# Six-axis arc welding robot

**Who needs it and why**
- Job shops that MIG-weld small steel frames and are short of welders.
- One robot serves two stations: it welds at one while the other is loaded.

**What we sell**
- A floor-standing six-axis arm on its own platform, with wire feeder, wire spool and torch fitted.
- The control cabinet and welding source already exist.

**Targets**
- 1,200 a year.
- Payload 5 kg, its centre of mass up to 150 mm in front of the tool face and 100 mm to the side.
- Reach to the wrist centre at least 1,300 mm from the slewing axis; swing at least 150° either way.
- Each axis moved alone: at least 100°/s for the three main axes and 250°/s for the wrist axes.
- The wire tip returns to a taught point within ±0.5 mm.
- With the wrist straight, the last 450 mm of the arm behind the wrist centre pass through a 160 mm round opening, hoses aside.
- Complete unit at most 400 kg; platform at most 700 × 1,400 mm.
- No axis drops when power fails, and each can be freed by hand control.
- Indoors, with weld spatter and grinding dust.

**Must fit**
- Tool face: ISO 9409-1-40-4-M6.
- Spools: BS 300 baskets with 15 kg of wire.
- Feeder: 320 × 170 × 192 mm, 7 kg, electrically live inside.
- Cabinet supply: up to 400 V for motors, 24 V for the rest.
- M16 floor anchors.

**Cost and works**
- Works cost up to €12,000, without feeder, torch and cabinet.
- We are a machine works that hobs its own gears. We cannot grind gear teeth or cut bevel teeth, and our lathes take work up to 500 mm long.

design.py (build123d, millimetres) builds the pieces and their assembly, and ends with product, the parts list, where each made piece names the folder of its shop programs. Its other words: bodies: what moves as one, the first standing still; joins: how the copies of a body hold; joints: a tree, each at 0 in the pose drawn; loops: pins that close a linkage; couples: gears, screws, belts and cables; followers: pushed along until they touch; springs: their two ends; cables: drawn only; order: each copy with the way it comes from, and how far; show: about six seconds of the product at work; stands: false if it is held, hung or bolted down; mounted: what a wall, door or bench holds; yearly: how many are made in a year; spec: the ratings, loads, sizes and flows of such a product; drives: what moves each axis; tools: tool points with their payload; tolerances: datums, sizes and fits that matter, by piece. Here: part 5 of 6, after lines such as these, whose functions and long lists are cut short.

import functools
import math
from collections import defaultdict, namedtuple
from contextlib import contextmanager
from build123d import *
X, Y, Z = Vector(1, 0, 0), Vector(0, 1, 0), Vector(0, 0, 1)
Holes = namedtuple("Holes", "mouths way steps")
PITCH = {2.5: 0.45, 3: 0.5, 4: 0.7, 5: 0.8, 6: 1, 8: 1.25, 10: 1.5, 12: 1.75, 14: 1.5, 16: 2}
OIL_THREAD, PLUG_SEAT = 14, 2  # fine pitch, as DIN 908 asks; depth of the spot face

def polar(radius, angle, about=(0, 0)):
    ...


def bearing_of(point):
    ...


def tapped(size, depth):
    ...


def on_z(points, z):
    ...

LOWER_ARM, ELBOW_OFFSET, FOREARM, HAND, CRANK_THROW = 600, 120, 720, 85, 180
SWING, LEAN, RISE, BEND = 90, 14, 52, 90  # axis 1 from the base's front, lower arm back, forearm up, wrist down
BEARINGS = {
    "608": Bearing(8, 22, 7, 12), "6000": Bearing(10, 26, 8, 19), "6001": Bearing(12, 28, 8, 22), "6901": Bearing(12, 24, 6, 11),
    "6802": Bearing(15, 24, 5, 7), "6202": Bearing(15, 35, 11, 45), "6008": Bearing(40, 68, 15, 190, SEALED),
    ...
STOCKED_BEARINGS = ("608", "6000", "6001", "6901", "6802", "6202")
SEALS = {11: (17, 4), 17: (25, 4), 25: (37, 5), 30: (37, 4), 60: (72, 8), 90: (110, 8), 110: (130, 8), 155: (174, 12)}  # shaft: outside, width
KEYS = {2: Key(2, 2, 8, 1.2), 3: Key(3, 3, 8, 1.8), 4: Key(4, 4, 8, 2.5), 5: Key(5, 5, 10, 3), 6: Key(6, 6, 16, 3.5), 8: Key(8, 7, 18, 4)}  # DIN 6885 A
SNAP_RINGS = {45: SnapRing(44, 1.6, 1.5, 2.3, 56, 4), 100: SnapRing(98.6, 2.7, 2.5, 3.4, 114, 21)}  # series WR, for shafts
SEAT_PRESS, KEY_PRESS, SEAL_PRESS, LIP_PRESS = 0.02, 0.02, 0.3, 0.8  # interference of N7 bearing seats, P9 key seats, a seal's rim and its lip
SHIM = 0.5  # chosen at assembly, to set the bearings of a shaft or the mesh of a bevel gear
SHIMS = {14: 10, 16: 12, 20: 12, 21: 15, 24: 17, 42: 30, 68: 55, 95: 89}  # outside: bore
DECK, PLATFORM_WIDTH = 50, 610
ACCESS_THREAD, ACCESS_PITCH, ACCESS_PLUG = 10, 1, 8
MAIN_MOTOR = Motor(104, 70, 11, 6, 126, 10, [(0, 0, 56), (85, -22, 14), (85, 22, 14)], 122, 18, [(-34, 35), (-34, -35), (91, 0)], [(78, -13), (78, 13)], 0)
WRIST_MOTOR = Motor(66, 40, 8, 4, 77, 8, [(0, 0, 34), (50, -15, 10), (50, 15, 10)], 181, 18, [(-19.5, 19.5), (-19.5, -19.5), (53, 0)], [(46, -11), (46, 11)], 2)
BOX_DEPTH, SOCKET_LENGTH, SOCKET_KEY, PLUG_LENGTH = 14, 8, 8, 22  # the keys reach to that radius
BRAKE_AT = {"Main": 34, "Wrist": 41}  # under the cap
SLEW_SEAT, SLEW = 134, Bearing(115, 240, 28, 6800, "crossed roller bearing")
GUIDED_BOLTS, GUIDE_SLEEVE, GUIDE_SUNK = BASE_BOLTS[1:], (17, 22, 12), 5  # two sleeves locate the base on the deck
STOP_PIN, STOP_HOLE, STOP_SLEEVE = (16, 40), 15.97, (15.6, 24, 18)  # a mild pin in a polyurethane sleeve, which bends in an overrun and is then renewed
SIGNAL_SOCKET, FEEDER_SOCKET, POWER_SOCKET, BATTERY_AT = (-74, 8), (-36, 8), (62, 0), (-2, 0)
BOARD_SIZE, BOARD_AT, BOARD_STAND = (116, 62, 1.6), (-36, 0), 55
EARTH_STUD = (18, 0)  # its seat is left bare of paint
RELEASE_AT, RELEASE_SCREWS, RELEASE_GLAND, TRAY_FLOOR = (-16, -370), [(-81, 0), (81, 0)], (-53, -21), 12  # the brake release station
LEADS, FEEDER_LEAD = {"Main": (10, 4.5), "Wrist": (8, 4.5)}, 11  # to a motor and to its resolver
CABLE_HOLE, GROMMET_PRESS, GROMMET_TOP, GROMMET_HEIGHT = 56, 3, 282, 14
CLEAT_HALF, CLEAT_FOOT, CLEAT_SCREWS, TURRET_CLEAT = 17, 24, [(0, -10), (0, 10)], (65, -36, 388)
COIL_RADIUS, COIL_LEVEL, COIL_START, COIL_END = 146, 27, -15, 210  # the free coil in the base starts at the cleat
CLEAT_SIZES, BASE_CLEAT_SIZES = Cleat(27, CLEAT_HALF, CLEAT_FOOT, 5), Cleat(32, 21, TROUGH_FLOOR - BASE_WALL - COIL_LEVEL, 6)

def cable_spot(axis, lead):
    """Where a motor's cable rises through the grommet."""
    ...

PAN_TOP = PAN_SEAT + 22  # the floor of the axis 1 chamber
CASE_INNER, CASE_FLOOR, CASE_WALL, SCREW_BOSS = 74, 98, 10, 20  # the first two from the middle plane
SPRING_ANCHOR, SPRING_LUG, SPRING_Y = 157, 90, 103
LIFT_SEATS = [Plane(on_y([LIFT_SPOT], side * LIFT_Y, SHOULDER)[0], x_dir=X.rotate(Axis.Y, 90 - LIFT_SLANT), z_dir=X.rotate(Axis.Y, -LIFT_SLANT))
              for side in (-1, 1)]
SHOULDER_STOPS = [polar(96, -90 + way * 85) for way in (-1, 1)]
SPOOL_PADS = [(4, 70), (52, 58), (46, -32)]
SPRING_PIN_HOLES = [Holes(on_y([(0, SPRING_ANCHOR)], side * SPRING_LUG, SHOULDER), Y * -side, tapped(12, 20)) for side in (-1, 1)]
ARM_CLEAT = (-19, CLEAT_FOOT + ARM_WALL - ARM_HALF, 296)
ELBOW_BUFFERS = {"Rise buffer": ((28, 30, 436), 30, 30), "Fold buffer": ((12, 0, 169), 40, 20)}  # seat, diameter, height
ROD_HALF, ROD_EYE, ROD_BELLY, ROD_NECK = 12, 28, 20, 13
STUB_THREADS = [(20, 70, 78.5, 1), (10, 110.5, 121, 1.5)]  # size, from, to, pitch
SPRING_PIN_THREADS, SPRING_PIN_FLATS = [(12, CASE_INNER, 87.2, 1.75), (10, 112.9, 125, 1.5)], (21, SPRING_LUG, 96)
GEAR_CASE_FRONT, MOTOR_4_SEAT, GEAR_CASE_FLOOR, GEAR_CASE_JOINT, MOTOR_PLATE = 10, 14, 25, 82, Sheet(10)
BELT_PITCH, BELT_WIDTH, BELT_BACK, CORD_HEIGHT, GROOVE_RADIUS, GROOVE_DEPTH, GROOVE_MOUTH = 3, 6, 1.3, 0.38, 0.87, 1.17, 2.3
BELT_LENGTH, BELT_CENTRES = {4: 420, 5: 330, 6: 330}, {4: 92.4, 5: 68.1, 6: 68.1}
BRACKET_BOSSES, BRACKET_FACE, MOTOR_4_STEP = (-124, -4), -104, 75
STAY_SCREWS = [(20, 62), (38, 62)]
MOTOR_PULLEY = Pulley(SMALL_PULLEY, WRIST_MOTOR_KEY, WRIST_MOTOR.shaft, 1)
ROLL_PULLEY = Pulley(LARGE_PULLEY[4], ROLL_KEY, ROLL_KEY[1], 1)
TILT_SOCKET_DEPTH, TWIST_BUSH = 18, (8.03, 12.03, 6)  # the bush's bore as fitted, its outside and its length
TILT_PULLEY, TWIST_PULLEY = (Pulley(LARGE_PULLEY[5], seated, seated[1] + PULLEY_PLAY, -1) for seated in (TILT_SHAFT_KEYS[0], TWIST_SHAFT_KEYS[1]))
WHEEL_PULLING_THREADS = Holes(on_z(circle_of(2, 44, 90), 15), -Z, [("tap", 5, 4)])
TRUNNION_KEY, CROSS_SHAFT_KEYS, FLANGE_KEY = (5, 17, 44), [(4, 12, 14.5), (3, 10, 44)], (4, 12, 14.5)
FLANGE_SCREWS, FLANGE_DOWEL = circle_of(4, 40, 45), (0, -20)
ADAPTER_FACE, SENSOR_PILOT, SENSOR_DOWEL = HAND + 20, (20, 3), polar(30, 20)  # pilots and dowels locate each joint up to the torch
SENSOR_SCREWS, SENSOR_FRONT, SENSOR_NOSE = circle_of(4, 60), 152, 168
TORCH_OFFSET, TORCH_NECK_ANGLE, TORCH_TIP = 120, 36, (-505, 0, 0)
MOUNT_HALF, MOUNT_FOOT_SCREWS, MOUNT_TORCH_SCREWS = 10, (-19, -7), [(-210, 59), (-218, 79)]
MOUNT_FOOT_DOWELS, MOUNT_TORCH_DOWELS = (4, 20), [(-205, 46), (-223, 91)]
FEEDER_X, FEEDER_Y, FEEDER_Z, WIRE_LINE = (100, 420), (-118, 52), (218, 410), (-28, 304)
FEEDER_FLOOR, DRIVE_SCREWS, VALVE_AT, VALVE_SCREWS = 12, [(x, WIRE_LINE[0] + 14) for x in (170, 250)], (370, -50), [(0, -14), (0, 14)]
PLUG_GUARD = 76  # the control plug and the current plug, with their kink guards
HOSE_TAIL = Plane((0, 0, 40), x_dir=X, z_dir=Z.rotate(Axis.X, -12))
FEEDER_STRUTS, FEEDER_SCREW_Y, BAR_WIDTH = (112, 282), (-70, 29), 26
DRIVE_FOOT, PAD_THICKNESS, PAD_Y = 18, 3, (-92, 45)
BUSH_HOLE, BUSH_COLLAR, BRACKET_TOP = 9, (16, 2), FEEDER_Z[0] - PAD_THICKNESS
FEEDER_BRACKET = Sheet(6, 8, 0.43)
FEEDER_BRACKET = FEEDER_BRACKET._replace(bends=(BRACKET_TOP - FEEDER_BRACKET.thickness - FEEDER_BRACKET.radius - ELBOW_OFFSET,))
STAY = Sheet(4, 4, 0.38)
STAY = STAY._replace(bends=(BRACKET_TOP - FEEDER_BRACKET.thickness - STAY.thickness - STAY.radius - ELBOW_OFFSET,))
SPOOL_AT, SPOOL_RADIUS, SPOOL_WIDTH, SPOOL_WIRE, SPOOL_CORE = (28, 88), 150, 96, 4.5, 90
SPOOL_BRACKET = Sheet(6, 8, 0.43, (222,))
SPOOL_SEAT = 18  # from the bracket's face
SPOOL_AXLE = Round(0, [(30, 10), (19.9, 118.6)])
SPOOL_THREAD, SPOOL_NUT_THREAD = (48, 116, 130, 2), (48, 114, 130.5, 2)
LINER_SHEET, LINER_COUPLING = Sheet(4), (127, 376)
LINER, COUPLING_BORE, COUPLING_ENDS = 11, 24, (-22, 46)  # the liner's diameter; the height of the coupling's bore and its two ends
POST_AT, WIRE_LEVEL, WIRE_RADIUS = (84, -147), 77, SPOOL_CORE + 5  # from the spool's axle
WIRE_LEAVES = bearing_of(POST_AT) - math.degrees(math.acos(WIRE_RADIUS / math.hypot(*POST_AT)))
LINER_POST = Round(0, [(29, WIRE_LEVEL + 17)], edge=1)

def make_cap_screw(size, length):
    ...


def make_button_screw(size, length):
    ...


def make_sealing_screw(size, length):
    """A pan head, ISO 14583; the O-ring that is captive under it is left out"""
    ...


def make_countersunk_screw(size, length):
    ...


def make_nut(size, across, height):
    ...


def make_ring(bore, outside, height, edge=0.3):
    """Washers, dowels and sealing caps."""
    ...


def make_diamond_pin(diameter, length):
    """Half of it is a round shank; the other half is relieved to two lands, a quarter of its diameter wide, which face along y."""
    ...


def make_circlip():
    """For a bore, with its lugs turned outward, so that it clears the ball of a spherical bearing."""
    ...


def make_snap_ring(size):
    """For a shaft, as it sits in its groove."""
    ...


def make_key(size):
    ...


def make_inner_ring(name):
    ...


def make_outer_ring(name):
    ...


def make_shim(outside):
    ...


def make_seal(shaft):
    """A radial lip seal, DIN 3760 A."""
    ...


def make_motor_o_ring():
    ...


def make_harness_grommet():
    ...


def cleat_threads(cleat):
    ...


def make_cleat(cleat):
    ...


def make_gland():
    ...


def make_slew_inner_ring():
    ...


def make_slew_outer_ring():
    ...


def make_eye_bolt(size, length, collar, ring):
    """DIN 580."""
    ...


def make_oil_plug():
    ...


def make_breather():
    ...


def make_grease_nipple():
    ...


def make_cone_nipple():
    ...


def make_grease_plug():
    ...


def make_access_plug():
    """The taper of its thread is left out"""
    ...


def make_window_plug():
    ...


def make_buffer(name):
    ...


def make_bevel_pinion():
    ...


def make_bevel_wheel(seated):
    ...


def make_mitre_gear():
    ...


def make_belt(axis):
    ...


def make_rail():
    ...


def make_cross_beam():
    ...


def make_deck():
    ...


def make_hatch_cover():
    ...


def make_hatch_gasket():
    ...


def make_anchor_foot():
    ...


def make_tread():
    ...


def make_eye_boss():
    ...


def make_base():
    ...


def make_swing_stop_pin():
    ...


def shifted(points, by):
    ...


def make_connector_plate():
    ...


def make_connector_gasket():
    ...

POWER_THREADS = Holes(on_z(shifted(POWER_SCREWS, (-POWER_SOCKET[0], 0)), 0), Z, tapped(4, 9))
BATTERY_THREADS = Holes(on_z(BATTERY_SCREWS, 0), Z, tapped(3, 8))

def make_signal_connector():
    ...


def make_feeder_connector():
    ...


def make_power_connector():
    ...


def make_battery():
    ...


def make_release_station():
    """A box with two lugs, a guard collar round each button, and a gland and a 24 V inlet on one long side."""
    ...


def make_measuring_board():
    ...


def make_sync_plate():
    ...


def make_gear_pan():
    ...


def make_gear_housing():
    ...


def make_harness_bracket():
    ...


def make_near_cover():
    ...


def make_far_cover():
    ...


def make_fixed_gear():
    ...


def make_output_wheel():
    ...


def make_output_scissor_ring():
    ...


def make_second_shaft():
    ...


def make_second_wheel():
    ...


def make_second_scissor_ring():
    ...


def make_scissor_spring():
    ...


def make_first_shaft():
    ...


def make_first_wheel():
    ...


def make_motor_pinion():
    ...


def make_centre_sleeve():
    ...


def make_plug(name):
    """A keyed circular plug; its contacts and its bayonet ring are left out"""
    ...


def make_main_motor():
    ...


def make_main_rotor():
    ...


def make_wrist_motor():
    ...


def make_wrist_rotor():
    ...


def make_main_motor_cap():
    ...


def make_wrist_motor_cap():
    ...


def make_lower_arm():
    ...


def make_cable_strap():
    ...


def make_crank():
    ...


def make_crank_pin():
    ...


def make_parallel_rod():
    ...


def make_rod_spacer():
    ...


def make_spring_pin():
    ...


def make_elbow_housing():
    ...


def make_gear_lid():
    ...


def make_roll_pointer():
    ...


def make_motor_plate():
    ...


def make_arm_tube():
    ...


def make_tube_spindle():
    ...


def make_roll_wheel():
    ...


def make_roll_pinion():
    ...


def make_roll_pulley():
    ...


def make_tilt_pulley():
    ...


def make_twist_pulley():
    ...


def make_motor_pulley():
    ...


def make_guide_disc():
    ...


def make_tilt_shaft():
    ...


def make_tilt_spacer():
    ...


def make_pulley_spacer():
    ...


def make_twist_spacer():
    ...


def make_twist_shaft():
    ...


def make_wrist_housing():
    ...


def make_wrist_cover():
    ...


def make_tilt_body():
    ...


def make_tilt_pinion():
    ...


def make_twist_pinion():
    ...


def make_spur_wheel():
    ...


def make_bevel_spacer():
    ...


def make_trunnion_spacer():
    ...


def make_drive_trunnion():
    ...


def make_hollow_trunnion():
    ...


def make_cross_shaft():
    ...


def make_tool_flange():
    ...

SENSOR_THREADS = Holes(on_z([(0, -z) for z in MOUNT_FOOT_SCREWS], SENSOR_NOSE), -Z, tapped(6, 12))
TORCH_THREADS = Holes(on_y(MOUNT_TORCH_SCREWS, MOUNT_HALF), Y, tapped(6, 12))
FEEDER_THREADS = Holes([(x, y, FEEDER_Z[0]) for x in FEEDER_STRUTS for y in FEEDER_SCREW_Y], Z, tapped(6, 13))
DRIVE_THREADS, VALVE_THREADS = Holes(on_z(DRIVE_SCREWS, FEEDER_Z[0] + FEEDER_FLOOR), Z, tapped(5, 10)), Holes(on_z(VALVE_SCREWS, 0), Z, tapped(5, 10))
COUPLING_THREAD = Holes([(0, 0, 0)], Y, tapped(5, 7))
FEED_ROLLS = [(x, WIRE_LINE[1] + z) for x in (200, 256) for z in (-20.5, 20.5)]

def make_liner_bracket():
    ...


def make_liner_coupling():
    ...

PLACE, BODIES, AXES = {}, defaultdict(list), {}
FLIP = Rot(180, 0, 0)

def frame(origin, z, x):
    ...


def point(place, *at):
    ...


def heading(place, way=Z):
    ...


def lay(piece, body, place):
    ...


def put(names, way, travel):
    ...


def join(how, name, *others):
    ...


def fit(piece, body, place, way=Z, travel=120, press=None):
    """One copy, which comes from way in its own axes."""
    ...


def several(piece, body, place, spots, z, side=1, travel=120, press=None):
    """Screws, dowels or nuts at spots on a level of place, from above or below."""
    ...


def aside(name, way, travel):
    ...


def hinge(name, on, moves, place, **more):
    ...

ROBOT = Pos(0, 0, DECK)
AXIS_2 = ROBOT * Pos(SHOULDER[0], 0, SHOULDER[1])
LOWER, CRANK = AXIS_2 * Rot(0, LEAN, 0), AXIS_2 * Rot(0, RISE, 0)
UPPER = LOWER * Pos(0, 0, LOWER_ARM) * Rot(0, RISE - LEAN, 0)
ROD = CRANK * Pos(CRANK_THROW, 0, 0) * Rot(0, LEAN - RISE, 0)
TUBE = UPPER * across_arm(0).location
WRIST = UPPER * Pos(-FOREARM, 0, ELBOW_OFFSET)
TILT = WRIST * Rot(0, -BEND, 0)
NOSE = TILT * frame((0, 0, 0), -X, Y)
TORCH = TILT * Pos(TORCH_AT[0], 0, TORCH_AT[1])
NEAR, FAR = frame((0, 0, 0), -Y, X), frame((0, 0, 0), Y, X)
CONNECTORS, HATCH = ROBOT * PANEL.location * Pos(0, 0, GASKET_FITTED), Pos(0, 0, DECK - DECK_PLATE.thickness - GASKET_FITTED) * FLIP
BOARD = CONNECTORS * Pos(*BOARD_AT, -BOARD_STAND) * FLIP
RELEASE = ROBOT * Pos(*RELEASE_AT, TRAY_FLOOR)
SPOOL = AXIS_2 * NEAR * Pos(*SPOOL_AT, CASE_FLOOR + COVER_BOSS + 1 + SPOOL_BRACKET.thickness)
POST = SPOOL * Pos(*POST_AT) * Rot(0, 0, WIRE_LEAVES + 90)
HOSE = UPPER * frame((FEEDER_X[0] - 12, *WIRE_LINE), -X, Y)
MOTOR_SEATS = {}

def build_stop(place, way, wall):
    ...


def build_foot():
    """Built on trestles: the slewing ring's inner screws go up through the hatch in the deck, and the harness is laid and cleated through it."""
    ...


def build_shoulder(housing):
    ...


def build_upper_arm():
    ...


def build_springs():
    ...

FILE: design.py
def build_welding_equipment():
    with aside("feeder", heading(UPPER), 200):
        unit = [lay("Feeder case", "upper arm", UPPER), lay("Drive foot", "upper arm", UPPER), lay("Feeder drive", "upper arm", UPPER),
                lay("Gas valve", "upper arm", UPPER * Pos(*VALVE_AT, FEEDER_Z[0] + FEEDER_FLOOR))]
        put(unit + [lay("Feed roll", "upper arm", UPPER * Pos(x, WIRE_LINE[0], z) * NEAR) for x, z in FEED_ROLLS], heading(UPPER), 120)
        several("Button screw M5x20", "upper arm", UPPER, DRIVE_SCREWS + shifted(VALVE_SCREWS, VALVE_AT), FEEDER_Z[0], -1)
        put([lay("Hose connector", "upper arm", HOSE), lay("Hose sleeve", "upper arm", HOSE * HOSE_TAIL.location)], heading(HOSE), 120)
        put([lay("Feeder pad", "upper arm", UPPER * Pos(x, 0, BRACKET_TOP + PAD_THICKNESS / 2)) for x in FEEDER_STRUTS], -heading(UPPER), 120)
        fit("Feeder bracket", "upper arm", UPPER * frame((0, BRACKET_FACE - FEEDER_BRACKET.thickness, ELBOW_OFFSET), Y, -X), -Y)
        fit("Feeder stay", "upper arm", TUBE * Pos(0, 0, GEAR_CASE_JOINT + MOTOR_PLATE.thickness), -Y)
        spots, under = [(x, y) for x in FEEDER_STRUTS for y in FEEDER_SCREW_Y], BRACKET_TOP - FEEDER_BRACKET.thickness
        for bush, screw, places, level in (("Insulating bush 8", "Button screw M6x25", spots[:1] + spots[2:], under),
                                           ("Insulating bush 12", "Button screw M6x30", spots[1:2], under - STAY.thickness)):
            for piece, lower in ((bush, 0), ("Washer M6", BUSH_COLLAR[1]), (screw, BUSH_COLLAR[1] + 1.6)):
                several(piece, "upper arm", UPPER, places, level - lower, -1)
    several("Screw M8x20", "upper arm", UPPER * NEAR, [(x, ELBOW_OFFSET) for x in BRACKET_BOSSES], FEEDER_BRACKET.thickness - BRACKET_FACE)
    several("Button screw M5x12", "upper arm", TUBE, STAY_SCREWS, GEAR_CASE_JOINT + MOTOR_PLATE.thickness + STAY.thickness)

    with aside("spool carrier", -Y, 200):
        fit("Spool bracket", "turret", SPOOL * Pos(-SPOOL_AT[0], -SPOOL_AT[1]) * Rot(0, 180, 0))
        fit("Spool axle", "turret", SPOOL)
        several("Screw M10x20", "turret", SPOOL, [(0, 0)], -SPOOL_BRACKET.thickness, -1)
        fit("Liner post", "turret", POST)
        several("Screw M8x25", "turret", POST, [(0, 0)], -SPOOL_BRACKET.thickness, -1)
        several("Screw M6x12", "turret", POST, [(0, 0)], LINER_POST.outside[0][1])
    several("Screw M8x16", "turret", SPOOL * Pos(-SPOOL_AT[0], -SPOOL_AT[1]), SPOOL_PADS, 0)
    fit("Spool hub", "spool", SPOOL)
    brake = fit("Wave washer", "turret", SPOOL * Pos(0, 0, SPOOL_AXLE.outside[-1][1] - 0.75))  # keeps the spool from running on
    fit("Wide washer M8", "turret", SPOOL * Pos(0, 0, SPOOL_AXLE.outside[-1][1]))
    fit("Screw M8x16", "turret", SPOOL * Pos(0, 0, SPOOL_AXLE.outside[-1][1] + 2))
    put([lay(piece, "spool", SPOOL * Pos(0, 0, SPOOL_SEAT + z)) for piece, z in (("Spool basket", 0), ("Spool liner", 6.5), ("Welding wire", 36))], -Y, 150)
    join("linked", "Welding wire-1", "Spool liner-1")
    fit("Spool nut", "spool", SPOOL)
    hinge("spool", "turret", "spool", SPOOL * Pos(0, 0, 60), holds_by=[brake, "Spool hub-1"])

    with aside("adapter set", heading(NOSE), 120):
        adapter = fit("Torch adapter", "flange", NOSE)
        several("Dowel 6x12", "flange", NOSE, [SENSOR_DOWEL], ADAPTER_FACE - 7, press=adapter)
    several("Washer M6", "flange", NOSE, FLANGE_SCREWS, HAND + 5.9)
    several("Screw M6x16", "flange", NOSE, FLANGE_SCREWS, HAND + 7.5)
    with aside("sensor set", heading(NOSE), 120):
        sensor = fit("Collision sensor", "flange", NOSE)
        several("Dowel 6x12", "flange", NOSE, [(0, -z) for z in MOUNT_FOOT_DOWELS], SENSOR_NOSE - 6, press=sensor)
    several("Screw M4x45", "flange", NOSE, SENSOR_SCREWS, SENSOR_FRONT - 13)
    with aside("mount set", heading(NOSE), 120):
        mount = fit("Torch mount", "flange", TILT)
        several("Dowel 6x16", "flange", TORCH * NEAR, MOUNT_TORCH_DOWELS, 9 - MOUNT_HALF, -1, press=mount)
    several("Screw M6x25", "flange", NOSE, [(0, -z) for z in MOUNT_FOOT_SCREWS], SENSOR_NOSE + 16)
    fit("Torch", "flange", TORCH, Y)
    several("Screw M6x20", "flange", TORCH * NEAR, MOUNT_TORCH_SCREWS, MOUNT_HALF - 7)


GEAR_HOUSING = build_foot()
for stop in SHOULDER_STOPS:
    build_stop(AXIS_2 * NEAR * Pos(*stop, CASE_INNER + 2 * CASE_WALL) * FLIP, -Z, GEAR_HOUSING)
for flank in (NEAR, FAR):
    fit("Spring pin", "turret", AXIS_2 * Pos(0, 0, SPRING_ANCHOR) * flank)
for lifting_point in LIFT_SEATS:
    fit("Lifting eye bolt", "turret", ROBOT * lifting_point.location)
build_shoulder(GEAR_HOUSING)
build_upper_arm()
build_springs()
build_welding_equipment()


# ================================================================ harness and hoses
def via(body, place, at, way):
    return [body, point(place, *at), [round(v, 4) for v in heading(place, Vector(way).normalized())]]


RESOLVER_PLUGS = {axis: (-30 + 30 * ((axis - 1) % 3), 24 if axis < 4 else -24) for axis in range(1, 7)}
LINK_PLUG, BATTERY_PLUG = (-50, 0), (50, 0)
BUNDLE_RADIUS = (FEEDER_LEAD + LEADS["Wrist"][0]) / 2


def run(body, place, spot, stations, across):
    """One cable's points in a bundle that passes stations (place, way); across is the way of the bundle's y."""
    return [via(body, place * frame(at, way, across.cross(Vector(way))), (*spot, 0), Z) for at, way in stations]

def through_base(spot, diameter):
    """Through the cleat, which keeps twist and pull off the plugs, round the base in a loose coil, and up the centre sleeve to the grommet.
    The 0.97 m between cleat and grommet take the turn of axis 1, at 175 degrees a metre."""
    def lay_at(share, radius=math.hypot(*spot)):
        """Its place in the bundle, at that share of the free length."""
        return polar(radius, bearing_of(spot) - (1 - share) * SWING - COIL_END + 45)

    def round_base(angle, ahead=0, radius=COIL_RADIUS):
        return [((*polar(ahead, angle + 90, polar(radius, angle)), COIL_LEVEL), (*polar(1, angle + 90), 0))]

    gripped = lay_at(0, (BASE_CLEAT_SIZES.bore - diameter) / 2 * any(spot))
    route = run("base", ROBOT, gripped, round_base(COIL_START, -CLEAT_HALF) + round_base(COIL_START, CLEAT_HALF), Z)
    for share, *station in ((0.12, 35), (0.28, 95), (0.43, 155), (0.57, COIL_END), (0.65, COIL_END + 45, -56, 120), (0.72, COIL_END + 135, -62, 0)):
        route += run("base", ROBOT, lay_at(share), round_base(*station), Z)
    route += [via("base", ROBOT * Rot(0, 0, (share - 1) * SWING), (*spot, z), Z) for share, z in ((0.82, 90), (0.91, PAN_TOP))]
    return route + [via("turret", ROBOT, (*spot, z), Z) for z in (GROMMET_TOP - GROMMET_HEIGHT, GROMMET_TOP)]


def through_arm(spot):
    """From the turret's cleat round the front of axis 2, in a bight that pays out as the arm leans forward, to a hanging loop under the elbow."""
    turret = [((29, -25, 330), (1, -0.6, 0.8)), *((Vector(TURRET_CLEAT) + Z * z, Z) for z in (-CLEAT_HALF, CLEAT_HALF)), ((15, -36, 455), (-1, 0, 0.1))]
    arm = [((16, -28, -23), -X), ((-38, -22, 35), Z), *((Vector(ARM_CLEAT) + Z * z, Z) for z in (-CLEAT_HALF, CLEAT_HALF)),
           ((-20, -23, 507), Z), ((14, -25, 541), X), ((48, -30, 507), -Z), ((82, -33, 473), X), ((116, -30, 507), Z)]
    return run("turret", ROBOT, spot, turret, Y) + run("lower arm", LOWER, spot, arm, Y)


def motor_cable(axis, lead):
    """Lead 0 runs from the power connector and lead 1 from the measuring board, each to its plug on a motor."""
    body, seat_at, spec = MOTOR_SEATS[axis]
    x, y = spot = cable_spot(axis, lead)
    diameter = LEADS["Main" if axis < 4 else "Wrist"][lead]
    if lead:
        across, down = RESOLVER_PLUGS[axis]
        route = [via("base", BOARD, (across, down, BOARD_SIZE[2]), Z), via("base", BOARD, (across + 26, 0.7 * down, 30 - across / 6), X),
                 via("base", BOARD, (80, 0.4 * down, 31 - across / 6), (1, 0, 0.2))]
    else:
        route = [via("base", CONNECTORS, (POWER_SOCKET[0] + 11 * (axis % 3 - 1), 7 if axis < 4 else -7, -14), -Z)]
    route += through_base(spot, diameter)
    shift = 9 * lead
    if axis < 4:
        stations = {
            1: [((x + 38, y, 316), X), ((102 + shift, -35, 312), -Y), ((102 + shift, -112, 306), -Y), ((136 + 2 * shift, -152, 310), (1, -0.2, 0.3))],
            2: [((x + 32, y - 5, 314), (1, -0.25, 0)), ((95 + shift, -55, 294), (0, -1, -0.3)), ((92 + shift, -170, 274), (-0.15, -1, 0))],
            3: [((x + 34, y + 10, 314), (1, 0.4, 0)), ((95 + shift, 80, 290), (0.2, 1, -0.3)), ((92 + shift, 170, 274), (-0.15, 1, 0))],
        }[axis]
    else:
        route += through_arm(polar(BUNDLE_RADIUS, {5: 90, 6: 210, 4: 330}[axis] + 60 * lead))
        stations = {
            4: [((126 + shift, 8, 42), Y), ((118 + shift, 72, 34), (-0.3, 1, -0.2)), ((60, 108 + 22 * lead, 26), -X), ((0, 108 + 22 * lead, 28), -X)],
            5: [((124 - shift, -62, 42), -Y), ((156 - shift, -103, 56 + shift), (1, -0.1, 0.5))],
            6: [((116 + shift, -12, 66), (0, 0.3, 1)), ((160, -2, 157 + 22 * lead), X)],
        }[axis]
    route += [via(body, ROBOT if axis < 4 else UPPER, at, way) for at, way in stations]
    route.append(via(body, seat_at, (*spec.sockets[lead], spec.cap_at - BOX_DEPTH - PLUG_LENGTH), Z))
    return hose(diameter, *route)


def hose(diameter, *route, finish="black rubber"):
    return {"d": diameter, "finish": finish, "through": list(route)}


def coiled(body, place, radius, pitch, turns):
    """The points of a lead that is coiled about z."""
    return [via(body, place, (*polar(radius, angle), pitch * angle / 360), (*polar(2 * math.pi * radius, angle + 90), pitch))
            for angle in range(180, 360 * turns - 90, 90)]


COUPLING = ROD * Pos(LINER_COUPLING[0], -ROD_HALF, LINER_COUPLING[1] + COUPLING_BORE)
LINER_MOUTH = via("turret", POST, (-LINER_POST.outside[0][0] / 2, 0, WIRE_LEVEL), X)
CABLES = [motor_cable(axis, lead) for axis in range(1, 7) for lead in (0, 1)] + [
    hose(3, via("base", CONNECTORS, (*SIGNAL_SOCKET, -14), -Z), via("base", BOARD, (-42, -38, 0), Z), via("base", BOARD, (*LINK_PLUG, BOARD_SIZE[2]), -Z)),
    *(hose(1.5, via("base", CONNECTORS, (BATTERY_AT[0], -22 * pole, -22.5), -Z), via("base", BOARD, (70, 4 * pole, 4), Z),
           via("base", BOARD, (BATTERY_PLUG[0], pole, BOARD_SIZE[2]), -Z)) for pole in (-1, 1)),
    hose(4, via("base", CONNECTORS, (POWER_SOCKET[0] - 14, 19, -14), -Z), via("base", CONNECTORS, (33, 10, -30), (-3, -2, 0)),
         via("base", CONNECTORS, (*EARTH_STUD, -9), Z), finish="#8fb01e plastic"),
    hose(6, via("base", RELEASE, (-55, 28, 15), Y), via("base", CONNECTORS, (*RELEASE_GLAND, 25), -Z), via("base", CONNECTORS, (*RELEASE_GLAND, -8), -Z),
         via("base", CONNECTORS, (-20, -14, -34), X), via("base", CONNECTORS, (28, -14, -36), X), via("base", CONNECTORS, (POWER_SOCKET[0] - 12, -18, -14), Z)),
    # the torch's hose package with wire, gas and welding current; its control lead and its two water hoses loop to the feeder's front.
    # It bows out on the far side, with the slack that it takes up as the wrist rolls
    hose(32, via("upper arm", HOSE * HOSE_TAIL.location, (0, 0, 199), Z), via("upper arm", UPPER, (-300, 56, 243), (-1, 0.9, 0)),
         via("tube", WRIST, (165, 200, 170), (-1, 0.15, 0.1)), via("tube", WRIST, (-40, 156, 188), (-0.9, -1, 0.1)),
         via("flange", TILT, (108, 15, 115), (-1, -0.55, 0.2)), via("flange", TORCH, (48, 0, TORCH_OFFSET), -X)),
    hose(8, via("upper arm", UPPER, (FEEDER_X[0] - PLUG_GUARD, -74, 320), -X), via("upper arm", UPPER, (-76, -70, 245), -Z),
         via("upper arm", UPPER, (-26, -72, 196), (1, 0, 0.4)), via("upper arm", HOSE, (-18, 20, 62), (1, -1, 0))),
    hose(7, via("upper arm", UPPER, (74, -70, 250), -X), via("upper arm", UPPER, (-10, -72, 275), (-0.6, 0.2, 1)),
         via("upper arm", HOSE, (-20, 15, 115), (1, 0, 0.3))),
    hose(7, via("upper arm", UPPER, (74, -48, 250), -X), via("upper arm", UPPER, (0, -40, 238), -X), via("upper arm", HOSE, (0, 39, 125), (0, -1, 0.6))),
    hose(3, via("flange", NOSE, (0, -36, 120), -Y), *coiled("flange", TILT * frame((-98, 0, 52), (5, 0, 1), -Y), 10, 7, 6),
         via("flange", TORCH, (-2, 0, TORCH_OFFSET - 28), (0.5, 0, 1))),  # the collision sensor's coiled lead
    # the welding wire and its liner, from the spool through the coupling to the feeder. Its two bights pay out as the arm reaches forward
    hose(1.2, via("turret", SPOOL, (*polar(WIRE_RADIUS, WIRE_LEAVES), WIRE_LEVEL), polar(1, WIRE_LEAVES + 90)), LINER_MOUTH, finish="copper"),
    hose(LINER, LINER_MOUTH, via("turret", POST, (30, 0, WIRE_LEVEL), X), via("turret", ROBOT, (170, -200, 392), (1, 0.6, 0.2)),
         via("turret", ROBOT, (365, -85, 530), (0.1, 0, 1)), via("rod", COUPLING, (80, -115, -8), (-1, 0, 0.2)),
         via("rod", COUPLING, (0, COUPLING_ENDS[0], 0), Y)),
    hose(LINER, via("rod", COUPLING, (0, COUPLING_ENDS[1], 0), Y), via("rod", COUPLING, (70, 230, 50), (0.7, 1, 0.5)),
         via("upper arm", UPPER, (520, 270, 230), (0.5, -0.3, 1)), via("upper arm", UPPER, (570, 85, 300), -Y), via("upper arm", UPPER, (FEEDER_X[1] + 40, *WIRE_LINE), -X)),
    hose(10, via("upper arm", UPPER, (FEEDER_X[1] + PLUG_GUARD, -84, 355), X), via("upper arm", UPPER, (544, -80, 308), -Z),
         via("upper arm", UPPER, (462, -70, 214), (-0.6, 0.1, -1)),
         via("upper arm", UPPER, (375, -50, 75), (-0.8, 0.3, -1)), via("rod", ROD, (52, -26, 500), -Z), via("rod", ROD, (44, -26, 200), -Z),
         via("turret", ROBOT, (104, -138, 422), (0, -1, -0.2)),
         via("turret", ROBOT, (40, -194, 400), (-1, -0.2, -0.3)),
         via("turret", ROBOT, (-62, -250, 293), (0, -0.6, -1)), via("base", ROBOT, (-13, -345, 218), (0.8, -1, -0.6)),
         via("base", ROBOT, (173, -460, 130), (1, -0.5, -0.4)), via("base", ROBOT, (340, -620, 5 - DECK), (0.5, -1, 0))),
    # the feeder's control lead, from its own connector, in the middle of the harness
    hose(FEEDER_LEAD, via("base", CONNECTORS, (*FEEDER_SOCKET, -14), -Z), via("base", CONNECTORS, (-2, 8, -48), X), via("base", CONNECTORS, (16, 8, -48), X),
         via("base", CONNECTORS, (46, 6, -62), (1, -0.1, -1.2)), *through_base((0, 0), FEEDER_LEAD), *through_arm((0, 0)),
         via("upper arm", UPPER, (152, -16, 48), (1, 0.6, 1)),
         via("upper arm", UPPER, (208, 18, 56), (1, 0.5, -0.5)), via("upper arm", UPPER, (270, 44, 14), (1, 0.2, -0.6)),
         via("upper arm", UPPER, (380, 52, -26), X), via("upper arm", UPPER, (432, 40, 88), (-0.3, 0, 1)),
         via("upper arm", UPPER, (452, 38, 162), (1, 0, 0.8)), via("upper arm", UPPER, (496, 28, 214), Z), via("upper arm", UPPER, (FEEDER_X[1] + 40, 20, 250), -X)),
]

# ================================================================ pieces
ORANGE, BLACK, GREY = "#e66c1e paint", "#1e2022 paint", "#3c3d3c paint"
IRON, CAST_ALU, ALU, MILD = "cast iron", "aluminium A356", "aluminium 6061-T6", "mild steel S235"
GEAR_STEEL, TOUGH, C45, STRUCTURAL = "case-hardening steel 16MnCr5", "alloy steel 42CrMo4", "steel C45", "structural steel S355"
MADE = [
    (MILD, ORANGE, "Rail", "Cross beam", "Deck", "Tread", "Eye boss", "Connector plate", "Sync plate", "Cable strap", "Anchor foot", "Harness bracket",
     "Roll pointer", "Hatch cover"), ("rubber NBR", "black rubber", "Hatch gasket", "Connector gasket"),
    (STRUCTURAL, ORANGE, "Liner bracket"), (STRUCTURAL, "blackened steel", "Swing stop pin"), (STRUCTURAL, GREY, "Feeder bracket", "Feeder stay"),
    (MILD, BLACK, "Spool bracket"), ("phosphor bronze", "bronze", "Spring roller"),
    (IRON, ORANGE, "Base", "Gear pan", "Gear housing", "Near cover", "Far cover"), ("ductile iron", ORANGE, "Crank"),
    (CAST_ALU, ORANGE, "Lower arm", "Parallel rod", "Elbow housing", "Wrist housing"), ("cast steel", ORANGE, "Tilt body"),
    ("aluminium A380", ORANGE, "Main motor cap", "Wrist motor cap"),
    (ALU, ORANGE, "Arm tube", "Motor plate", "Elbow cap", "Wrist cover"), (ALU, GREY, "Torch mount"),
    (ALU, "aluminium", "Guide disc", "Gear lid"),
    (GEAR_STEEL, "steel", "Fixed gear", "Output wheel", "Second shaft", "Second wheel", "First shaft", "First wheel", "Motor pinion",
     "Roll wheel", "Roll pinion", "Tilt pinion", "Twist pinion", "Spur wheel", "Output scissor ring", "Second scissor ring"),
    (TOUGH, "steel", "Drive trunnion", "Hollow trunnion", "Cross shaft", "Tool flange", "Crank pin", "Tilt shaft"),
    (TOUGH, ORANGE, "Stub shaft", "Spring pin", "Tail pin"), (C45, ORANGE, "Spring hanger"),
    (C45, "steel", "Centre sleeve", "Tube spindle", "Rod spacer"),
    (C45, "blackened steel", "Bevel spacer", "Trunnion spacer", "Tilt spacer", "Pulley spacer", "Twist spacer"),
    ("hardened shaft steel", "steel", "Twist shaft"), ("spring steel", ORANGE, "Balancing spring"),
    (C45, "zinc steel", "Spool axle"), ("acetal (POM)", "black plastic", "Spool hub", "Spool nut", "Liner post"),
    ("phenolic laminate", "#3c3d3c plastic", "Torch adapter", "Feeder pad"), ("FR4", "green plastic", "Measuring board"),
    ("spring steel", "steel", "Scissor spring"),
]


def thread(size, start, end, pitch=None, male=True):
    """A thread between two points, or two levels on the piece's z axis."""
    start, end = ((0, 0, p) if isinstance(p, (int, float)) else p for p in (start, end))
    return {"male": male, "d": size, "pitch": pitch or PITCH[size], "from": list(start), "to": list(end)}


def threads_of(*groups):
    return [thread(size, mouth, Vector(mouth) + holes.way * depth, male=False) for holes in groups for kind, size, depth in holes.steps if kind == "tap"
            for mouth in holes.mouths]


def bought(name, finish, grams, material="steel", threads=()):
    return {"bought": name, "finish": finish, "material": material, "grams": grams, **({"threads": list(threads)} if threads else {})}


def servo(kind, name, spec, grams):
    cap_threads = threads_of(Holes(on_z(spec.cap_screws, spec.cap_at), -Z, tapped(4, 9)))
    return {f"{kind} motor": bought(name, ORANGE, grams[0], threads=cap_threads), f"{kind} rotor": bought(name, "steel", grams[1]),
            f"{kind} brake": bought(name, "blackened steel", grams[2]), f"{kind} resolver": bought(name, "copper", grams[3])}


FEEDER, SPOOL_UNIT, SLEWING = "four-roll wire feeder 55 V 4 A with gas valve and torch connection", "basket spool BS 300 with MIG wire", "crossed roller bearing RU178 115x240x28"
HOSE_END = "Euro central connector M33x2 of the hose package"
STATION = "station of six guarded push buttons 24 V 3 A with a 24 V inlet, IP65"
PIECES = {
    **{name: {"folder": name.lower().replace(" ", "_"), "material": material, "finish": finish} for material, finish, *names in MADE for name in names},
    **servo("Main", "AC servo motor 1 kW 3.2 Nm 3000 rpm with 3.2 Nm 24 V brake, resolver and oil-tight FKM shaft seal", MAIN_MOTOR, (3100, 1100, 550, 150)),
    **servo("Wrist", "AC servo motor 170 W 0.45 Nm 3600 rpm with 0.45 Nm 24 V brake and resolver", WRIST_MOTOR, (1350, 500, 220, 80)),
    "Slewing ring inner": bought(SLEWING, "steel", 2700), "Slewing ring outer": bought(SLEWING, "steel", SLEW.grams - 2700),
    **{f"Seal {size}": bought(f"shaft seal DIN 3760 A {size}x{outside}x{width}", "black rubber", round(0.0014 * (outside**2 - size**2) * width), "rubber NBR")
       for size, (outside, width) in SEALS.items()},
    **{f"Key {size}": bought(f"parallel key DIN 6885 A {k.width}x{k.height}x{k.length}", "steel", round(k.width * k.height * k.length * 0.007, 1))
       for size, k in KEYS.items() if f"Key {size}-1" in PLACE},
    **{f"Axis {axis} belt": bought(f"toothed belt {BELT_LENGTH[axis]}-3MGT-{BELT_WIDTH}", "black rubber", 5, "rubber") for axis in (4, 5, 6)},
    **{name: bought(f"toothed pulley {pulley.count}-3MGT-{BELT_WIDTH}, bore {pulley.key[1]} with keyway", "aluminium", grams, "aluminium")
       for name, pulley, grams in (("Motor pulley", MOTOR_PULLEY, 6), ("Roll pulley", ROLL_PULLEY, 220), ("Tilt pulley", TILT_PULLEY, 118),
                                   ("Twist pulley", TWIST_PULLEY, 121))},
    "Bevel pinion": bought("hardened, lapped bevel pinion shaft m1 z15, shank 10", "steel", 62),
    "Mitre gear": bought("hardened, lapped mitre gear m1.5 z21 bore 12", "steel", 34),
    "Tilt bevel wheel": bought("hardened, lapped bevel gear m1 z75 bore 17, two M5 pulling threads", "steel", 200, threads=threads_of(WHEEL_PULLING_THREADS)),
    "Twist bevel wheel": bought("hardened, lapped bevel gear m1 z75 bore 10, two M5 pulling threads", "steel", 210, threads=threads_of(WHEEL_PULLING_THREADS)),
    "Twist bush": bought("oil-filled sintered bronze bush DIN 1850 J 8x12x6, bore E7, outside r6", "bronze", 2.5, "sintered bronze"),
    "Lock nut": bought("lock nut DIN 981 KM4", "steel", 19, threads=[thread(20, 0, 6, 1, False)]),
    "Platform eye bolt": bought("eye bolt DIN 580 M12", "#6b5a48 paint", 180, threads=[thread(12, 0, -20)]),
    "Lifting eye bolt": bought("eye bolt DIN 580 M12", ORANGE, 180, threads=[thread(12, 0, -20)]),
    "Base eye bolt": bought("eye bolt DIN 580 M8", ORANGE, 60, threads=[thread(8, 0, -13)]),
    "Oil plug": bought("magnetic oil plug DIN 908 M14x1.5 with seal", "zinc steel", 19, threads=[thread(OIL_THREAD, 0, -12)]),
    "Access plug": bought("taper screw plug DIN 906 M10x1 with thread sealant", ORANGE, 3.5, threads=[thread(ACCESS_THREAD, 0, -ACCESS_PLUG, ACCESS_PITCH)]),
    "Breather": bought("gearbox breather valve M14x1.5", "brass", 24, "brass", [thread(OIL_THREAD, 0, -10)]),
    "Grease nipple": bought("flush grease nipple DIN 3405 M6", "blackened steel", 2, threads=[thread(6, 0, -5)]),
    "Cone nipple": bought("cone grease nipple DIN 71412 A M6", "zinc steel", 3, threads=[thread(6, 0, -5.5)]),
    "Grease plug": {"bought": "ISO4026 M8x6"}, "Nut M10": {"bought": "ISO7040 M10", "finish": ORANGE},
    "Motor plug": bought("circular bayonet power plug, size 14, one key, 8 poles, 630 V 14 A", "black plastic", 25, "PA6"),
    "Resolver plug": bought("circular bayonet signal plug, size 11, two keys, 6 poles, 60 V 2 A", "black plastic", 16, "PA6"),
    "Washer M4": {"bought": "ISO7089 M4"}, "Washer M6": {"bought": "ISO7089 M6"}, "Washer M10": {"bought": "ISO7089 M10"},
    "Diamond pin 8x20": bought("hardened diamond locating pin 8x20, shank p6, head f7", "steel", 6.4),
    "Stop pin": bought("mild steel parallel pin ISO 2338 16x40, S355", "steel", 63), "Stop sleeve": bought("polyurethane sleeve 16x24x18", "black rubber", 6, "TPU"),
    **{name: bought(f"polyurethane buffer {diameter}x{height} M8, 90 Shore A", "black rubber", 45, "TPU", [thread(8, 0, -12)])
       for name, (_, diameter, height) in ELBOW_BUFFERS.items()},
    **{f"Shim {outside}": bought(f"shim ring {bore}x{outside}x{SHIM}", "steel", round(0.003 * (outside**2 - bore**2), 1)) for outside, bore in SHIMS.items()},
    "Circlip 42": {**bought("inverted circlip for bores JV 42x1.75", "blackened steel", 6, "spring steel"), "flexible": True},
    **{f"Snap ring {size}": {**bought(f"snap ring for shafts WR {size}x{clip.thickness}", "blackened steel", clip.grams, "spring steel"), "flexible": True}
       for size, clip in SNAP_RINGS.items()},
    "Guide sleeve": bought("hardened and ground locating sleeve 17x22g6x12", "steel", 14),
    "Motor O-ring": {"bought": "ORING 70x2"}, "Sealing washer": bought("bonded sealing washer 10.7x16x1.5", "zinc steel", 1),
    "Wave washer": {**bought("wave spring washer 20.3x27, 2 high when free, 80 N as fitted", "blackened steel", 1, "spring steel"), "flexible": True},
    "Harness grommet": bought("slit sealing insert 75x14 for 13 cables", "black rubber", 60, "rubber NBR"), "Earth nut": {"bought": "ISO4032 M5"},
    "Harness cleat": bought("hinged cable cleat 27 with two M5 inserts", "black plastic", 35, "PA6", threads_of(cleat_threads(CLEAT_SIZES))),
    "Base cleat": bought("hinged cable cleat 32, lined, with two M6 inserts", "black plastic", 55, "PA6", threads_of(cleat_threads(BASE_CLEAT_SIZES))),
    **{f"Sealing screw M{size}x{length}": bought(f"pan head sealing screw M{size}x{length} with captive O-ring", ORANGE, grams, threads=[thread(size, 0, -length)])
       for size, length, grams in ((6, 16, 6), (8, 8, 10))},
    "Gland": {"bought": "GLAND M12"}, "Gland nut": {"bought": "ISO4035 M12x1.5"},
    "Brake release station": bought(STATION, "#55585a plastic", 150, "ABS"), "Brake release button": bought(STATION, "black plastic", 2, "ABS"),
    **{f"Wide washer M{size}": bought(f"washer ISO 7093 M{size}", "zinc steel", grams) for size, grams in ((8, 6), (10, 12), (12, 22))},
    "Thick washer M5": bought("washer DIN 7349 M5", "zinc steel", 2.4),
    "Elbow stud": {"bought": "ROD M12x50"}, "Button screw M5x16": {"bought": "ISO7380 M5x16", "finish": ORANGE},
    "Countersunk screw M3x8": {"bought": "ISO10642 M3x8", "finish": ORANGE},
    "Sealing cap": bought("sealing end cap 35x4", "black rubber", 7, "rubber NBR"), "Window plug": bought("blanking plug 25", "black rubber", 4, "rubber NBR"),
    "Signal connector": bought("circular connector M23, 12 poles, 60 V 7 A", "#55524a paint", 110, "zinc", [thread(20, 0, -14, 1.5)]),
    "Connector nut": bought("connector lock nut M20x1.5", "zinc steel", 8, threads=[thread(20, 0, 4, 1.5, False)]),
    "Feeder connector": bought("circular bayonet connector, shell 27, 14 poles, 250 V 10 A", "#55524a paint", 130, "zinc", [thread(25, 0, -14, 1.5)]),
    "Feeder connector nut": bought("connector lock nut M25x1.5", "zinc steel", 11, threads=[thread(25, 0, 4, 1.5, False)]),
    "Power connector": bought("heavy-duty connector, 42 poles, 400 V 16 A", "#8c8c88 paint", 420, "aluminium", threads_of(POWER_THREADS)),
    "Battery": bought("lithium battery 3.6 V 2.6 Ah in holder, with protection", "#2b4fa0 plastic", 30, "ABS", threads_of(BATTERY_THREADS)),
    "Board spacer": bought(f"hexagon spacer M3x{BOARD_STAND}", "brass", 8, "brass", [thread(3, 0, BOARD_STAND, male=False)]),
    "Feeder case": bought(FEEDER, BLACK, 3400, "aluminium", [*threads_of(FEEDER_THREADS), thread(33, *((FEEDER_X[0] - x, *WIRE_LINE) for x in (12, 26)), 2)]),
    "Feeder drive": bought(FEEDER, "aluminium", 2600, "aluminium"), "Drive foot": bought(FEEDER, "black plastic", 65, "PA6-GF30", threads_of(DRIVE_THREADS)),
    **{f"Insulating bush {length}": bought(f"flanged insulating bush M6x{length}", "black plastic", 1, "PPS-GF40") for length in (8, 12)},
    "Feed roll": bought(FEEDER, "steel", 140), "Gas valve": bought(FEEDER, "brass", 160, "brass", threads_of(VALVE_THREADS)),
    "Hose connector": bought(HOSE_END, "black plastic", 350, "PA6", [thread(33, 0, 15, 2, False)]),
    "Hose sleeve": bought(HOSE_END, "#2048a0 plastic", 25, "PA6"),
    "Spool basket": bought(SPOOL_UNIT, "#2f74b8 paint", 600), "Spool liner": bought(SPOOL_UNIT, "#d8c096 paint", 50, "card"),
    "Welding wire": bought(SPOOL_UNIT, "copper", 450),
    "Liner coupling": bought("quick coupling for wire liners in an insulating block", "#4a4034 plastic", 90, "PA6", threads_of(COUPLING_THREAD)),
    "Collision sensor": bought("torch collision sensor 24 V", GREY, 650, "aluminium", threads_of(SENSOR_THREADS)),
    "Torch": bought("push-pull MIG robot torch 400 A, 36 degree neck", GREY, 1900, "aluminium", threads_of(TORCH_THREADS)),
}
for size, ring in BEARINGS.items():
    for which, share in (("inner", 0.35), ("outer", 0.65)):
        title = f"{ring.kind} {size} {ring.bore}x{ring.outside}x{ring.width}"
        PIECES[f"Bearing {size} {which}"] = {"bought": f"BEARING {size}"} if size in STOCKED_BEARINGS else bought(title, "steel", round(ring.grams * share))
for piece in sorted({name.rpartition("-")[0] for name in PLACE} - set(PIECES)):
    kind, _, size = piece.rpartition(" ")
    PIECES[piece] = {"bought": {"Screw": "ISO4762", "Button screw": "ISO7380", "Countersunk screw": "ISO10642", "Dowel": "ISO2338"}[kind] + " " + size}
for piece in ("Screw M4x20", "Screw M8x25", "Screw M16x110", "Button screw M4x6", "Button screw M6x10"):  # painted with the robot
    PIECES[piece]["finish"] = ORANGE
PIECES["Stub shaft"]["threads"] = [thread(*run) for run in STUB_THREADS]
PIECES["Spring pin"]["threads"] = [thread(*run) for run in SPRING_PIN_THREADS]
PIECES["Gear housing"]["threads"] = threads_of(*SPRING_PIN_HOLES)
PIECES["Spool hub"]["threads"] = [thread(*SPOOL_THREAD)]
PIECES["Spool nut"]["threads"] = [thread(*SPOOL_NUT_THREAD, male=False)]


def pose(*angles):
    """All six axes, and the hangers in line with their springs."""
    def slant(lean):
        return bearing_of(polar(-SPRING_ANCHOR, -lean, (LOWER_ARM, 0)))

    swing = round(slant(LEAN - angles[1]) - slant(LEAN), 1)
    return {**{f"axis {k}": angle for k, angle in enumerate(angles, 1)}, "near hanger": -swing, "far hanger": swing}


def copies(piece, part):
    return [place * part for name, place in PLACE.items() if name.rpartition("-")[0] == piece]


if __name__ == "__main__":
    assembly = Compound(children=[
        *copies("Deck", make_deck()),  # Deck
        *copies("Hatch gasket", make_hatch_gasket()),  # Hatch gasket
        *copies("Hatch cover", make_hatch_cover()),  # Hatch cover
        *copies("Anchor foot", make_anchor_foot()),  # Anchor foot
        *copies("Rail", make_rail()),  # Rail
        *copies("Cross beam", make_cross_beam()),  # Cross beam
        *copies("Tread", make_tread()),  # Tread
        *copies("Eye boss", make_eye_boss()),  # Eye boss
        *copies("Platform eye bolt", make_eye_bolt(12, 20, 30, 23)),  # Platform eye bolt
        *copies("Guide sleeve", make_ring(GUIDE_SLEEVE[0], GUIDE_SLEEVE[1] - 0.02, GUIDE_SLEEVE[2], 0.6)),  # Guide sleeve
        *copies("Base", make_base()),  # Base
        *copies("Base cleat", make_cleat(BASE_CLEAT_SIZES)),  # Base cleat
        *copies("Sealing screw M6x16", make_sealing_screw(6, 16)),  # Sealing screw M6x16
        *copies("Sealing screw M8x8", make_sealing_screw(8, 8)),  # Sealing screw M8x8
        *copies("Screw M16x110", make_cap_screw(16, 110)),  # Screw M16x110
        *copies("Base eye bolt", make_eye_bolt(8, 13, 20, 14)),  # Base eye bolt
        *copies("Swing stop pin", make_swing_stop_pin()),  # Swing stop pin
        *copies("Sync plate", make_sync_plate()),  # Sync plate
        *copies("Button screw M4x6", make_button_screw(4, 6)),  # Button screw M4x6
        *copies("Harness grommet", make_harness_grommet()),  # Harness grommet
        *copies("Harness bracket", make_harness_bracket()),  # Harness bracket
        *copies("Harness cleat", make_cleat(CLEAT_SIZES)),  # Harness cleat
        *copies("Screw M6x12", make_cap_screw(6, 12)),  # Screw M6x12
        *copies("Gear pan", make_gear_pan()),  # Gear pan
        *copies("Seal 155", make_seal(155)),  # Seal 155
        *copies("Slewing ring inner", make_slew_inner_ring()),  # Slewing ring inner
        *copies("Slewing ring outer", make_slew_outer_ring()),  # Slewing ring outer
        *copies("Cone nipple", make_cone_nipple()),  # Cone nipple
        *copies("Screw M8x30", make_cap_screw(8, 30)),  # Screw M8x30
        *copies("Bearing 32004 inner", make_inner_ring("32004")),  # Bearing 32004 inner
        *copies("Bearing 32004 outer", make_outer_ring("32004")),  # Bearing 32004 outer
        *copies("Fixed gear", make_fixed_gear()),  # Fixed gear
        *copies("Dowel 8x50", make_ring(0, 8, 50, 0.8)),  # Dowel 8x50
        *copies("Centre sleeve", make_centre_sleeve()),  # Centre sleeve
        *copies("Second wheel", make_second_wheel()),  # Second wheel
        *copies("Scissor spring", make_scissor_spring()),  # Scissor spring
        *copies("Output scissor ring", make_output_scissor_ring()),  # Output scissor ring
        *copies("Snap ring 100", make_snap_ring(100)),  # Snap ring 100
        *copies("Second scissor ring", make_second_scissor_ring()),  # Second scissor ring
        *copies("Snap ring 45", make_snap_ring(45)),  # Snap ring 45
        *copies("First shaft", make_first_shaft()),  # First shaft
        *copies("Key 6", make_key(6)),  # Key 6
        *copies("First wheel", make_first_wheel()),  # First wheel
        *copies("Bearing 6202 inner", make_inner_ring("6202")),  # Bearing 6202 inner
        *copies("Bearing 6202 outer", make_outer_ring("6202")),  # Bearing 6202 outer
        *copies("Second shaft", make_second_shaft()),  # Second shaft
        *copies("Key 8", make_key(8)),  # Key 8
        *copies("Shim 42", make_shim(42)),  # Shim 42
        *copies("Dowel 8x20", make_ring(0, 8, 20, 0.6)),  # Dowel 8x20
        *copies("Diamond pin 8x20", make_diamond_pin(8, 20)),  # Diamond pin 8x20
        *copies("Gear housing", make_gear_housing()),  # Gear housing
        *copies("Screw M8x25", make_cap_screw(8, 25)),  # Screw M8x25
        *copies("Seal 60", make_seal(60)),  # Seal 60
        *copies("Oil plug", make_oil_plug()),  # Oil plug
        *copies("Access plug", make_access_plug()),  # Access plug
        *copies("Breather", make_breather()),  # Breather
        *copies("Stop pin", make_ring(0, *STOP_PIN, 1)),  # Stop pin
        *copies("Stop sleeve", make_ring(*STOP_SLEEVE)),  # Stop sleeve
        *copies("Main motor", make_main_motor()),  # Main motor
        *copies("Main rotor", make_main_rotor()),  # Main rotor
        *copies("Main brake", make_ring(15.1, 72, BRAKE_AT["Main"] - 12)),  # Main brake
        *copies("Main resolver", make_ring(15.1, 52, 20)),  # Main resolver
        *copies("Motor pinion", make_motor_pinion()),  # Motor pinion
        *copies("Motor O-ring", make_motor_o_ring()),  # Motor O-ring
        *copies("Screw M6x20", make_cap_screw(6, 20)),  # Screw M6x20
        *copies("Motor plug", make_plug("Motor plug")),  # Motor plug
        *copies("Resolver plug", make_plug("Resolver plug")),  # Resolver plug

        *copies("Main motor cap", make_main_motor_cap()),  # Main motor cap
        *copies("Screw M4x20", make_cap_screw(4, 20)),  # Screw M4x20
        *copies("Screw M8x60", make_cap_screw(8, 60)),  # Screw M8x60
        *copies("Connector gasket", make_connector_gasket()),  # Connector gasket
        *copies("Connector plate", make_connector_plate()),  # Connector plate
        *copies("Signal connector", make_signal_connector()),  # Signal connector
        *copies("Connector nut", make_nut(20, 24, 4)),  # Connector nut
        *copies("Feeder connector", make_feeder_connector()),  # Feeder connector
        *copies("Feeder connector nut", make_nut(25, 30, 4)),  # Feeder connector nut
        *copies("Power connector", make_power_connector()),  # Power connector
        *copies("Screw M4x10", make_cap_screw(4, 10)),  # Screw M4x10
        *copies("Button screw M5x12", make_button_screw(5, 12)),  # Button screw M5x12
        *copies("Earth nut", make_nut(5, 8, 4.7)),  # Earth nut
        *copies("Battery", make_battery()),  # Battery
        *copies("Button screw M3x8", make_button_screw(3, 8)),  # Button screw M3x8
        *copies("Board spacer", make_nut(3, 5.5, BOARD_STAND)),  # Board spacer
        *copies("Measuring board", make_measuring_board()),  # Measuring board
        *copies("Gland", make_gland()),  # Gland
        *copies("Gland nut", make_nut(12, 18, 6)),  # Gland nut
        *copies("Brake release station", make_release_station()),  # Brake release station
        *copies("Brake release button", make_ring(0, 13.6, 4, 1)),  # Brake release button
        *copies("Lifting eye bolt", make_eye_bolt(12, 20, 30, 23)),  # Lifting eye bolt
        *copies("Spring pin", make_spring_pin()),  # Spring pin
        *copies("Lower arm", make_lower_arm()),  # Lower arm
        *copies("Bearing 6008 inner", make_inner_ring("6008")),  # Bearing 6008 inner
        *copies("Bearing 6008 outer", make_outer_ring("6008")),  # Bearing 6008 outer
        *copies("Rise buffer", make_buffer("Rise buffer")),  # Rise buffer
        *copies("Fold buffer", make_buffer("Fold buffer")),  # Fold buffer
        *copies("Button screw M5x16", make_button_screw(5, 16)),  # Button screw M5x16
        *copies("Cable strap", make_cable_strap()),  # Cable strap
        *copies("Button screw M6x10", make_button_screw(6, 10)),  # Button screw M6x10
        *copies("Crank", make_crank()),  # Crank
        *copies("Crank pin", make_crank_pin()),  # Crank pin
        *copies("Parallel rod", make_parallel_rod()),  # Parallel rod
        *copies("Bearing GE25 inner", make_inner_ring("GE25")),  # Bearing GE25 inner
        *copies("Bearing GE25 outer", make_outer_ring("GE25")),  # Bearing GE25 outer
        *copies("Circlip 42", make_circlip()),  # Circlip 42
        *copies("Rod spacer", make_rod_spacer()),  # Rod spacer
        *copies("Liner bracket", make_liner_bracket()),  # Liner bracket
        *copies("Liner coupling", make_liner_coupling()),  # Liner coupling
        *copies("Button screw M5x10", make_button_screw(5, 10)),  # Button screw M5x10
        *copies("Wide washer M10", make_ring(10.5, 30, 2.5, 0)),  # Wide washer M10
        *copies("Button screw M10x20", make_button_screw(10, 20)),  # Button screw M10x20
        *copies("Wide washer M8", make_ring(8.4, 24, 2, 0)),  # Wide washer M8
        *copies("Screw M8x16", make_cap_screw(8, 16)),  # Screw M8x16
        *copies("Seal 90", make_seal(90)),  # Seal 90
        *copies("Bearing 61818 inner", make_inner_ring("61818")),  # Bearing 61818 inner
        *copies("Bearing 61818 outer", make_outer_ring("61818")),  # Bearing 61818 outer
        *copies("Output wheel", make_output_wheel()),  # Output wheel
        *copies("Dowel 10x24", make_ring(0, 10, 24, 1)),  # Dowel 10x24
        *copies("Sealing washer", make_ring(10.7, 16, 1.5, 0)),  # Sealing washer
        *copies("Screw M10x70", make_cap_screw(10, 70)),  # Screw M10x70
        *copies("Shim 68", make_shim(68)),  # Shim 68
        *copies("Near cover", make_near_cover()),  # Near cover
        *copies("Far cover", make_far_cover()),  # Far cover
        *copies("Wrist housing", make_wrist_housing()),  # Wrist housing
        *copies("Screw M6x65", make_cap_screw(6, 65)),  # Screw M6x65
        *copies("Tilt body", make_tilt_body()),  # Tilt body
        *copies("Bearing 7202 inner", make_inner_ring("7202")),  # Bearing 7202 inner
        *copies("Bearing 7202 outer", make_outer_ring("7202")),  # Bearing 7202 outer
        *copies("Bearing 71904 inner", make_inner_ring("71904")),  # Bearing 71904 inner
        *copies("Bearing 71904 outer", make_outer_ring("71904")),  # Bearing 71904 outer
        *copies("Seal 25", make_seal(25)),  # Seal 25
        *copies("Tool flange", make_tool_flange()),  # Tool flange
        *copies("Key 3", make_key(3)),  # Key 3
        *copies("Mitre gear", make_mitre_gear()),  # Mitre gear
        *copies("Shim 14", make_shim(14)),  # Shim 14
        *copies("Shim 16", make_shim(16)),  # Shim 16
        *copies("Shim 20", make_shim(20)),  # Shim 20
        *copies("Shim 21", make_shim(21)),  # Shim 21
        *copies("Shim 24", make_shim(24)),  # Shim 24
        *copies("Key 4", make_key(4)),  # Key 4
        *copies("Key 5", make_key(5)),  # Key 5
        *copies("Thick washer M5", make_ring(5.3, 15, 2, 0)),  # Thick washer M5
        *copies("Screw M5x12", make_cap_screw(5, 12)),  # Screw M5x12
        *copies("Trunnion spacer", make_trunnion_spacer()),  # Trunnion spacer
        *copies("Sealing cap", make_ring(0, 35 + SEAL_PRESS, 4)),  # Sealing cap
        *copies("Bearing 61807 inner", make_inner_ring("61807")),  # Bearing 61807 inner
        *copies("Bearing 61807 outer", make_outer_ring("61807")),  # Bearing 61807 outer
        *copies("Drive trunnion", make_drive_trunnion()),  # Drive trunnion
        *copies("Tilt bevel wheel", make_bevel_wheel(TRUNNION_KEY)),  # Tilt bevel wheel
        *copies("Hollow trunnion", make_hollow_trunnion()),  # Hollow trunnion
        *copies("Bearing 6901 inner", make_inner_ring("6901")),  # Bearing 6901 inner
        *copies("Bearing 6901 outer", make_outer_ring("6901")),  # Bearing 6901 outer
        *copies("Bearing 6001 inner", make_inner_ring("6001")),  # Bearing 6001 inner
        *copies("Bearing 6001 outer", make_outer_ring("6001")),  # Bearing 6001 outer
        *copies("Bearing 6000 inner", make_inner_ring("6000")),  # Bearing 6000 inner
        *copies("Bearing 6000 outer", make_outer_ring("6000")),  # Bearing 6000 outer
        *copies("Cross shaft", make_cross_shaft()),  # Cross shaft
        *copies("Twist bevel wheel", make_bevel_wheel(CROSS_SHAFT_KEYS[1])),  # Twist bevel wheel
        *copies("Wrist cover", make_wrist_cover()),  # Wrist cover
        *copies("Countersunk screw M3x8", make_countersunk_screw(3, 8)),  # Countersunk screw M3x8
        *copies("Grease nipple", make_grease_nipple()),  # Grease nipple
        *copies("Grease plug", make_grease_plug()),  # Grease plug
        *copies("Bearing 608 inner", make_inner_ring("608")),  # Bearing 608 inner
        *copies("Bearing 608 outer", make_outer_ring("608")),  # Bearing 608 outer
        *copies("Key 2", make_key(2)),  # Key 2
        *copies("Bevel pinion", make_bevel_pinion()),  # Bevel pinion
        *copies("Bevel spacer", make_bevel_spacer()),  # Bevel spacer
        *copies("Button screw M5x8", make_button_screw(5, 8)),  # Button screw M5x8
        *copies("Spur wheel", make_spur_wheel()),  # Spur wheel
        *copies("Elbow housing", make_elbow_housing()),  # Elbow housing
        *copies("Bearing 61816 inner", make_inner_ring("61816")),  # Bearing 61816 inner
        *copies("Bearing 61816 outer", make_outer_ring("61816")),  # Bearing 61816 outer
        *copies("Seal 110", make_seal(110)),  # Seal 110
        *copies("Arm tube", make_arm_tube()),  # Arm tube
        *copies("Tube spindle", make_tube_spindle()),  # Tube spindle
        *copies("Guide disc", make_guide_disc()),  # Guide disc
        *copies("Bearing 6802 inner", make_inner_ring("6802")),  # Bearing 6802 inner
        *copies("Bearing 6802 outer", make_outer_ring("6802")),  # Bearing 6802 outer
        *copies("Dowel 6x12", make_ring(0, 6, 12, 0.6)),  # Dowel 6x12
        *copies("Shim 95", make_shim(95)),  # Shim 95
        *copies("Bearing 61815 inner", make_inner_ring("61815")),  # Bearing 61815 inner
        *copies("Bearing 61815 outer", make_outer_ring("61815")),  # Bearing 61815 outer
        *copies("Roll wheel", make_roll_wheel()),  # Roll wheel
        *copies("Screw M5x16", make_cap_screw(5, 16)),  # Screw M5x16
        *copies("Roll pinion", make_roll_pinion()),  # Roll pinion
        *copies("Dowel 4x12", make_ring(0, 4, 12, 0.4)),  # Dowel 4x12
        *copies("Gear lid", make_gear_lid()),  # Gear lid
        *copies("Countersunk screw M4x12", make_countersunk_screw(4, 12)),  # Countersunk screw M4x12
        *copies("Seal 11", make_seal(11)),  # Seal 11
        *copies("Wrist motor", make_wrist_motor()),  # Wrist motor
        *copies("Wrist rotor", make_wrist_rotor()),  # Wrist rotor
        *copies("Wrist brake", make_ring(8.1, 42, BRAKE_AT["Wrist"] - 12)),  # Wrist brake
        *copies("Wrist resolver", make_ring(8.1, 36, 18)),  # Wrist resolver
        *copies("Motor pulley", make_motor_pulley()),  # Motor pulley
        *copies("Washer M4", make_ring(4.3, 9, 0.8, 0)),  # Washer M4
        *copies("Screw M4x16", make_cap_screw(4, 16)),  # Screw M4x16
        *copies("Wrist motor cap", make_wrist_motor_cap()),  # Wrist motor cap
        *copies("Axis 4 belt", make_belt(4)),  # Axis 4 belt
        *copies("Roll pulley", make_roll_pulley()),  # Roll pulley
        *copies("Tilt shaft", make_tilt_shaft()),  # Tilt shaft
        *copies("Twist bush", make_ring(*TWIST_BUSH, 0.5)),  # Twist bush
        *copies("Tilt pinion", make_tilt_pinion()),  # Tilt pinion
        *copies("Tilt spacer", make_tilt_spacer()),  # Tilt spacer
        *copies("Pulley spacer", make_pulley_spacer()),  # Pulley spacer
        *copies("Tilt pulley", make_tilt_pulley()),  # Tilt pulley
        *copies("Twist shaft", make_twist_shaft()),  # Twist shaft
        *copies("Twist pinion", make_twist_pinion()),  # Twist pinion
        *copies("Twist spacer", make_twist_spacer()),  # Twist spacer
        *copies("Twist pulley", make_twist_pulley()),  # Twist pulley
        *copies("Axis 5 belt", make_belt(5)),  # Axis 5 belt
        *copies("Axis 6 belt", make_belt(6)),  # Axis 6 belt
        *copies("Motor plate", make_motor_plate()),  # Motor plate
        *copies("Window plug", make_window_plug()),  # Window plug
        *copies("Roll pointer", make_roll_pointer()),  # Roll pointer
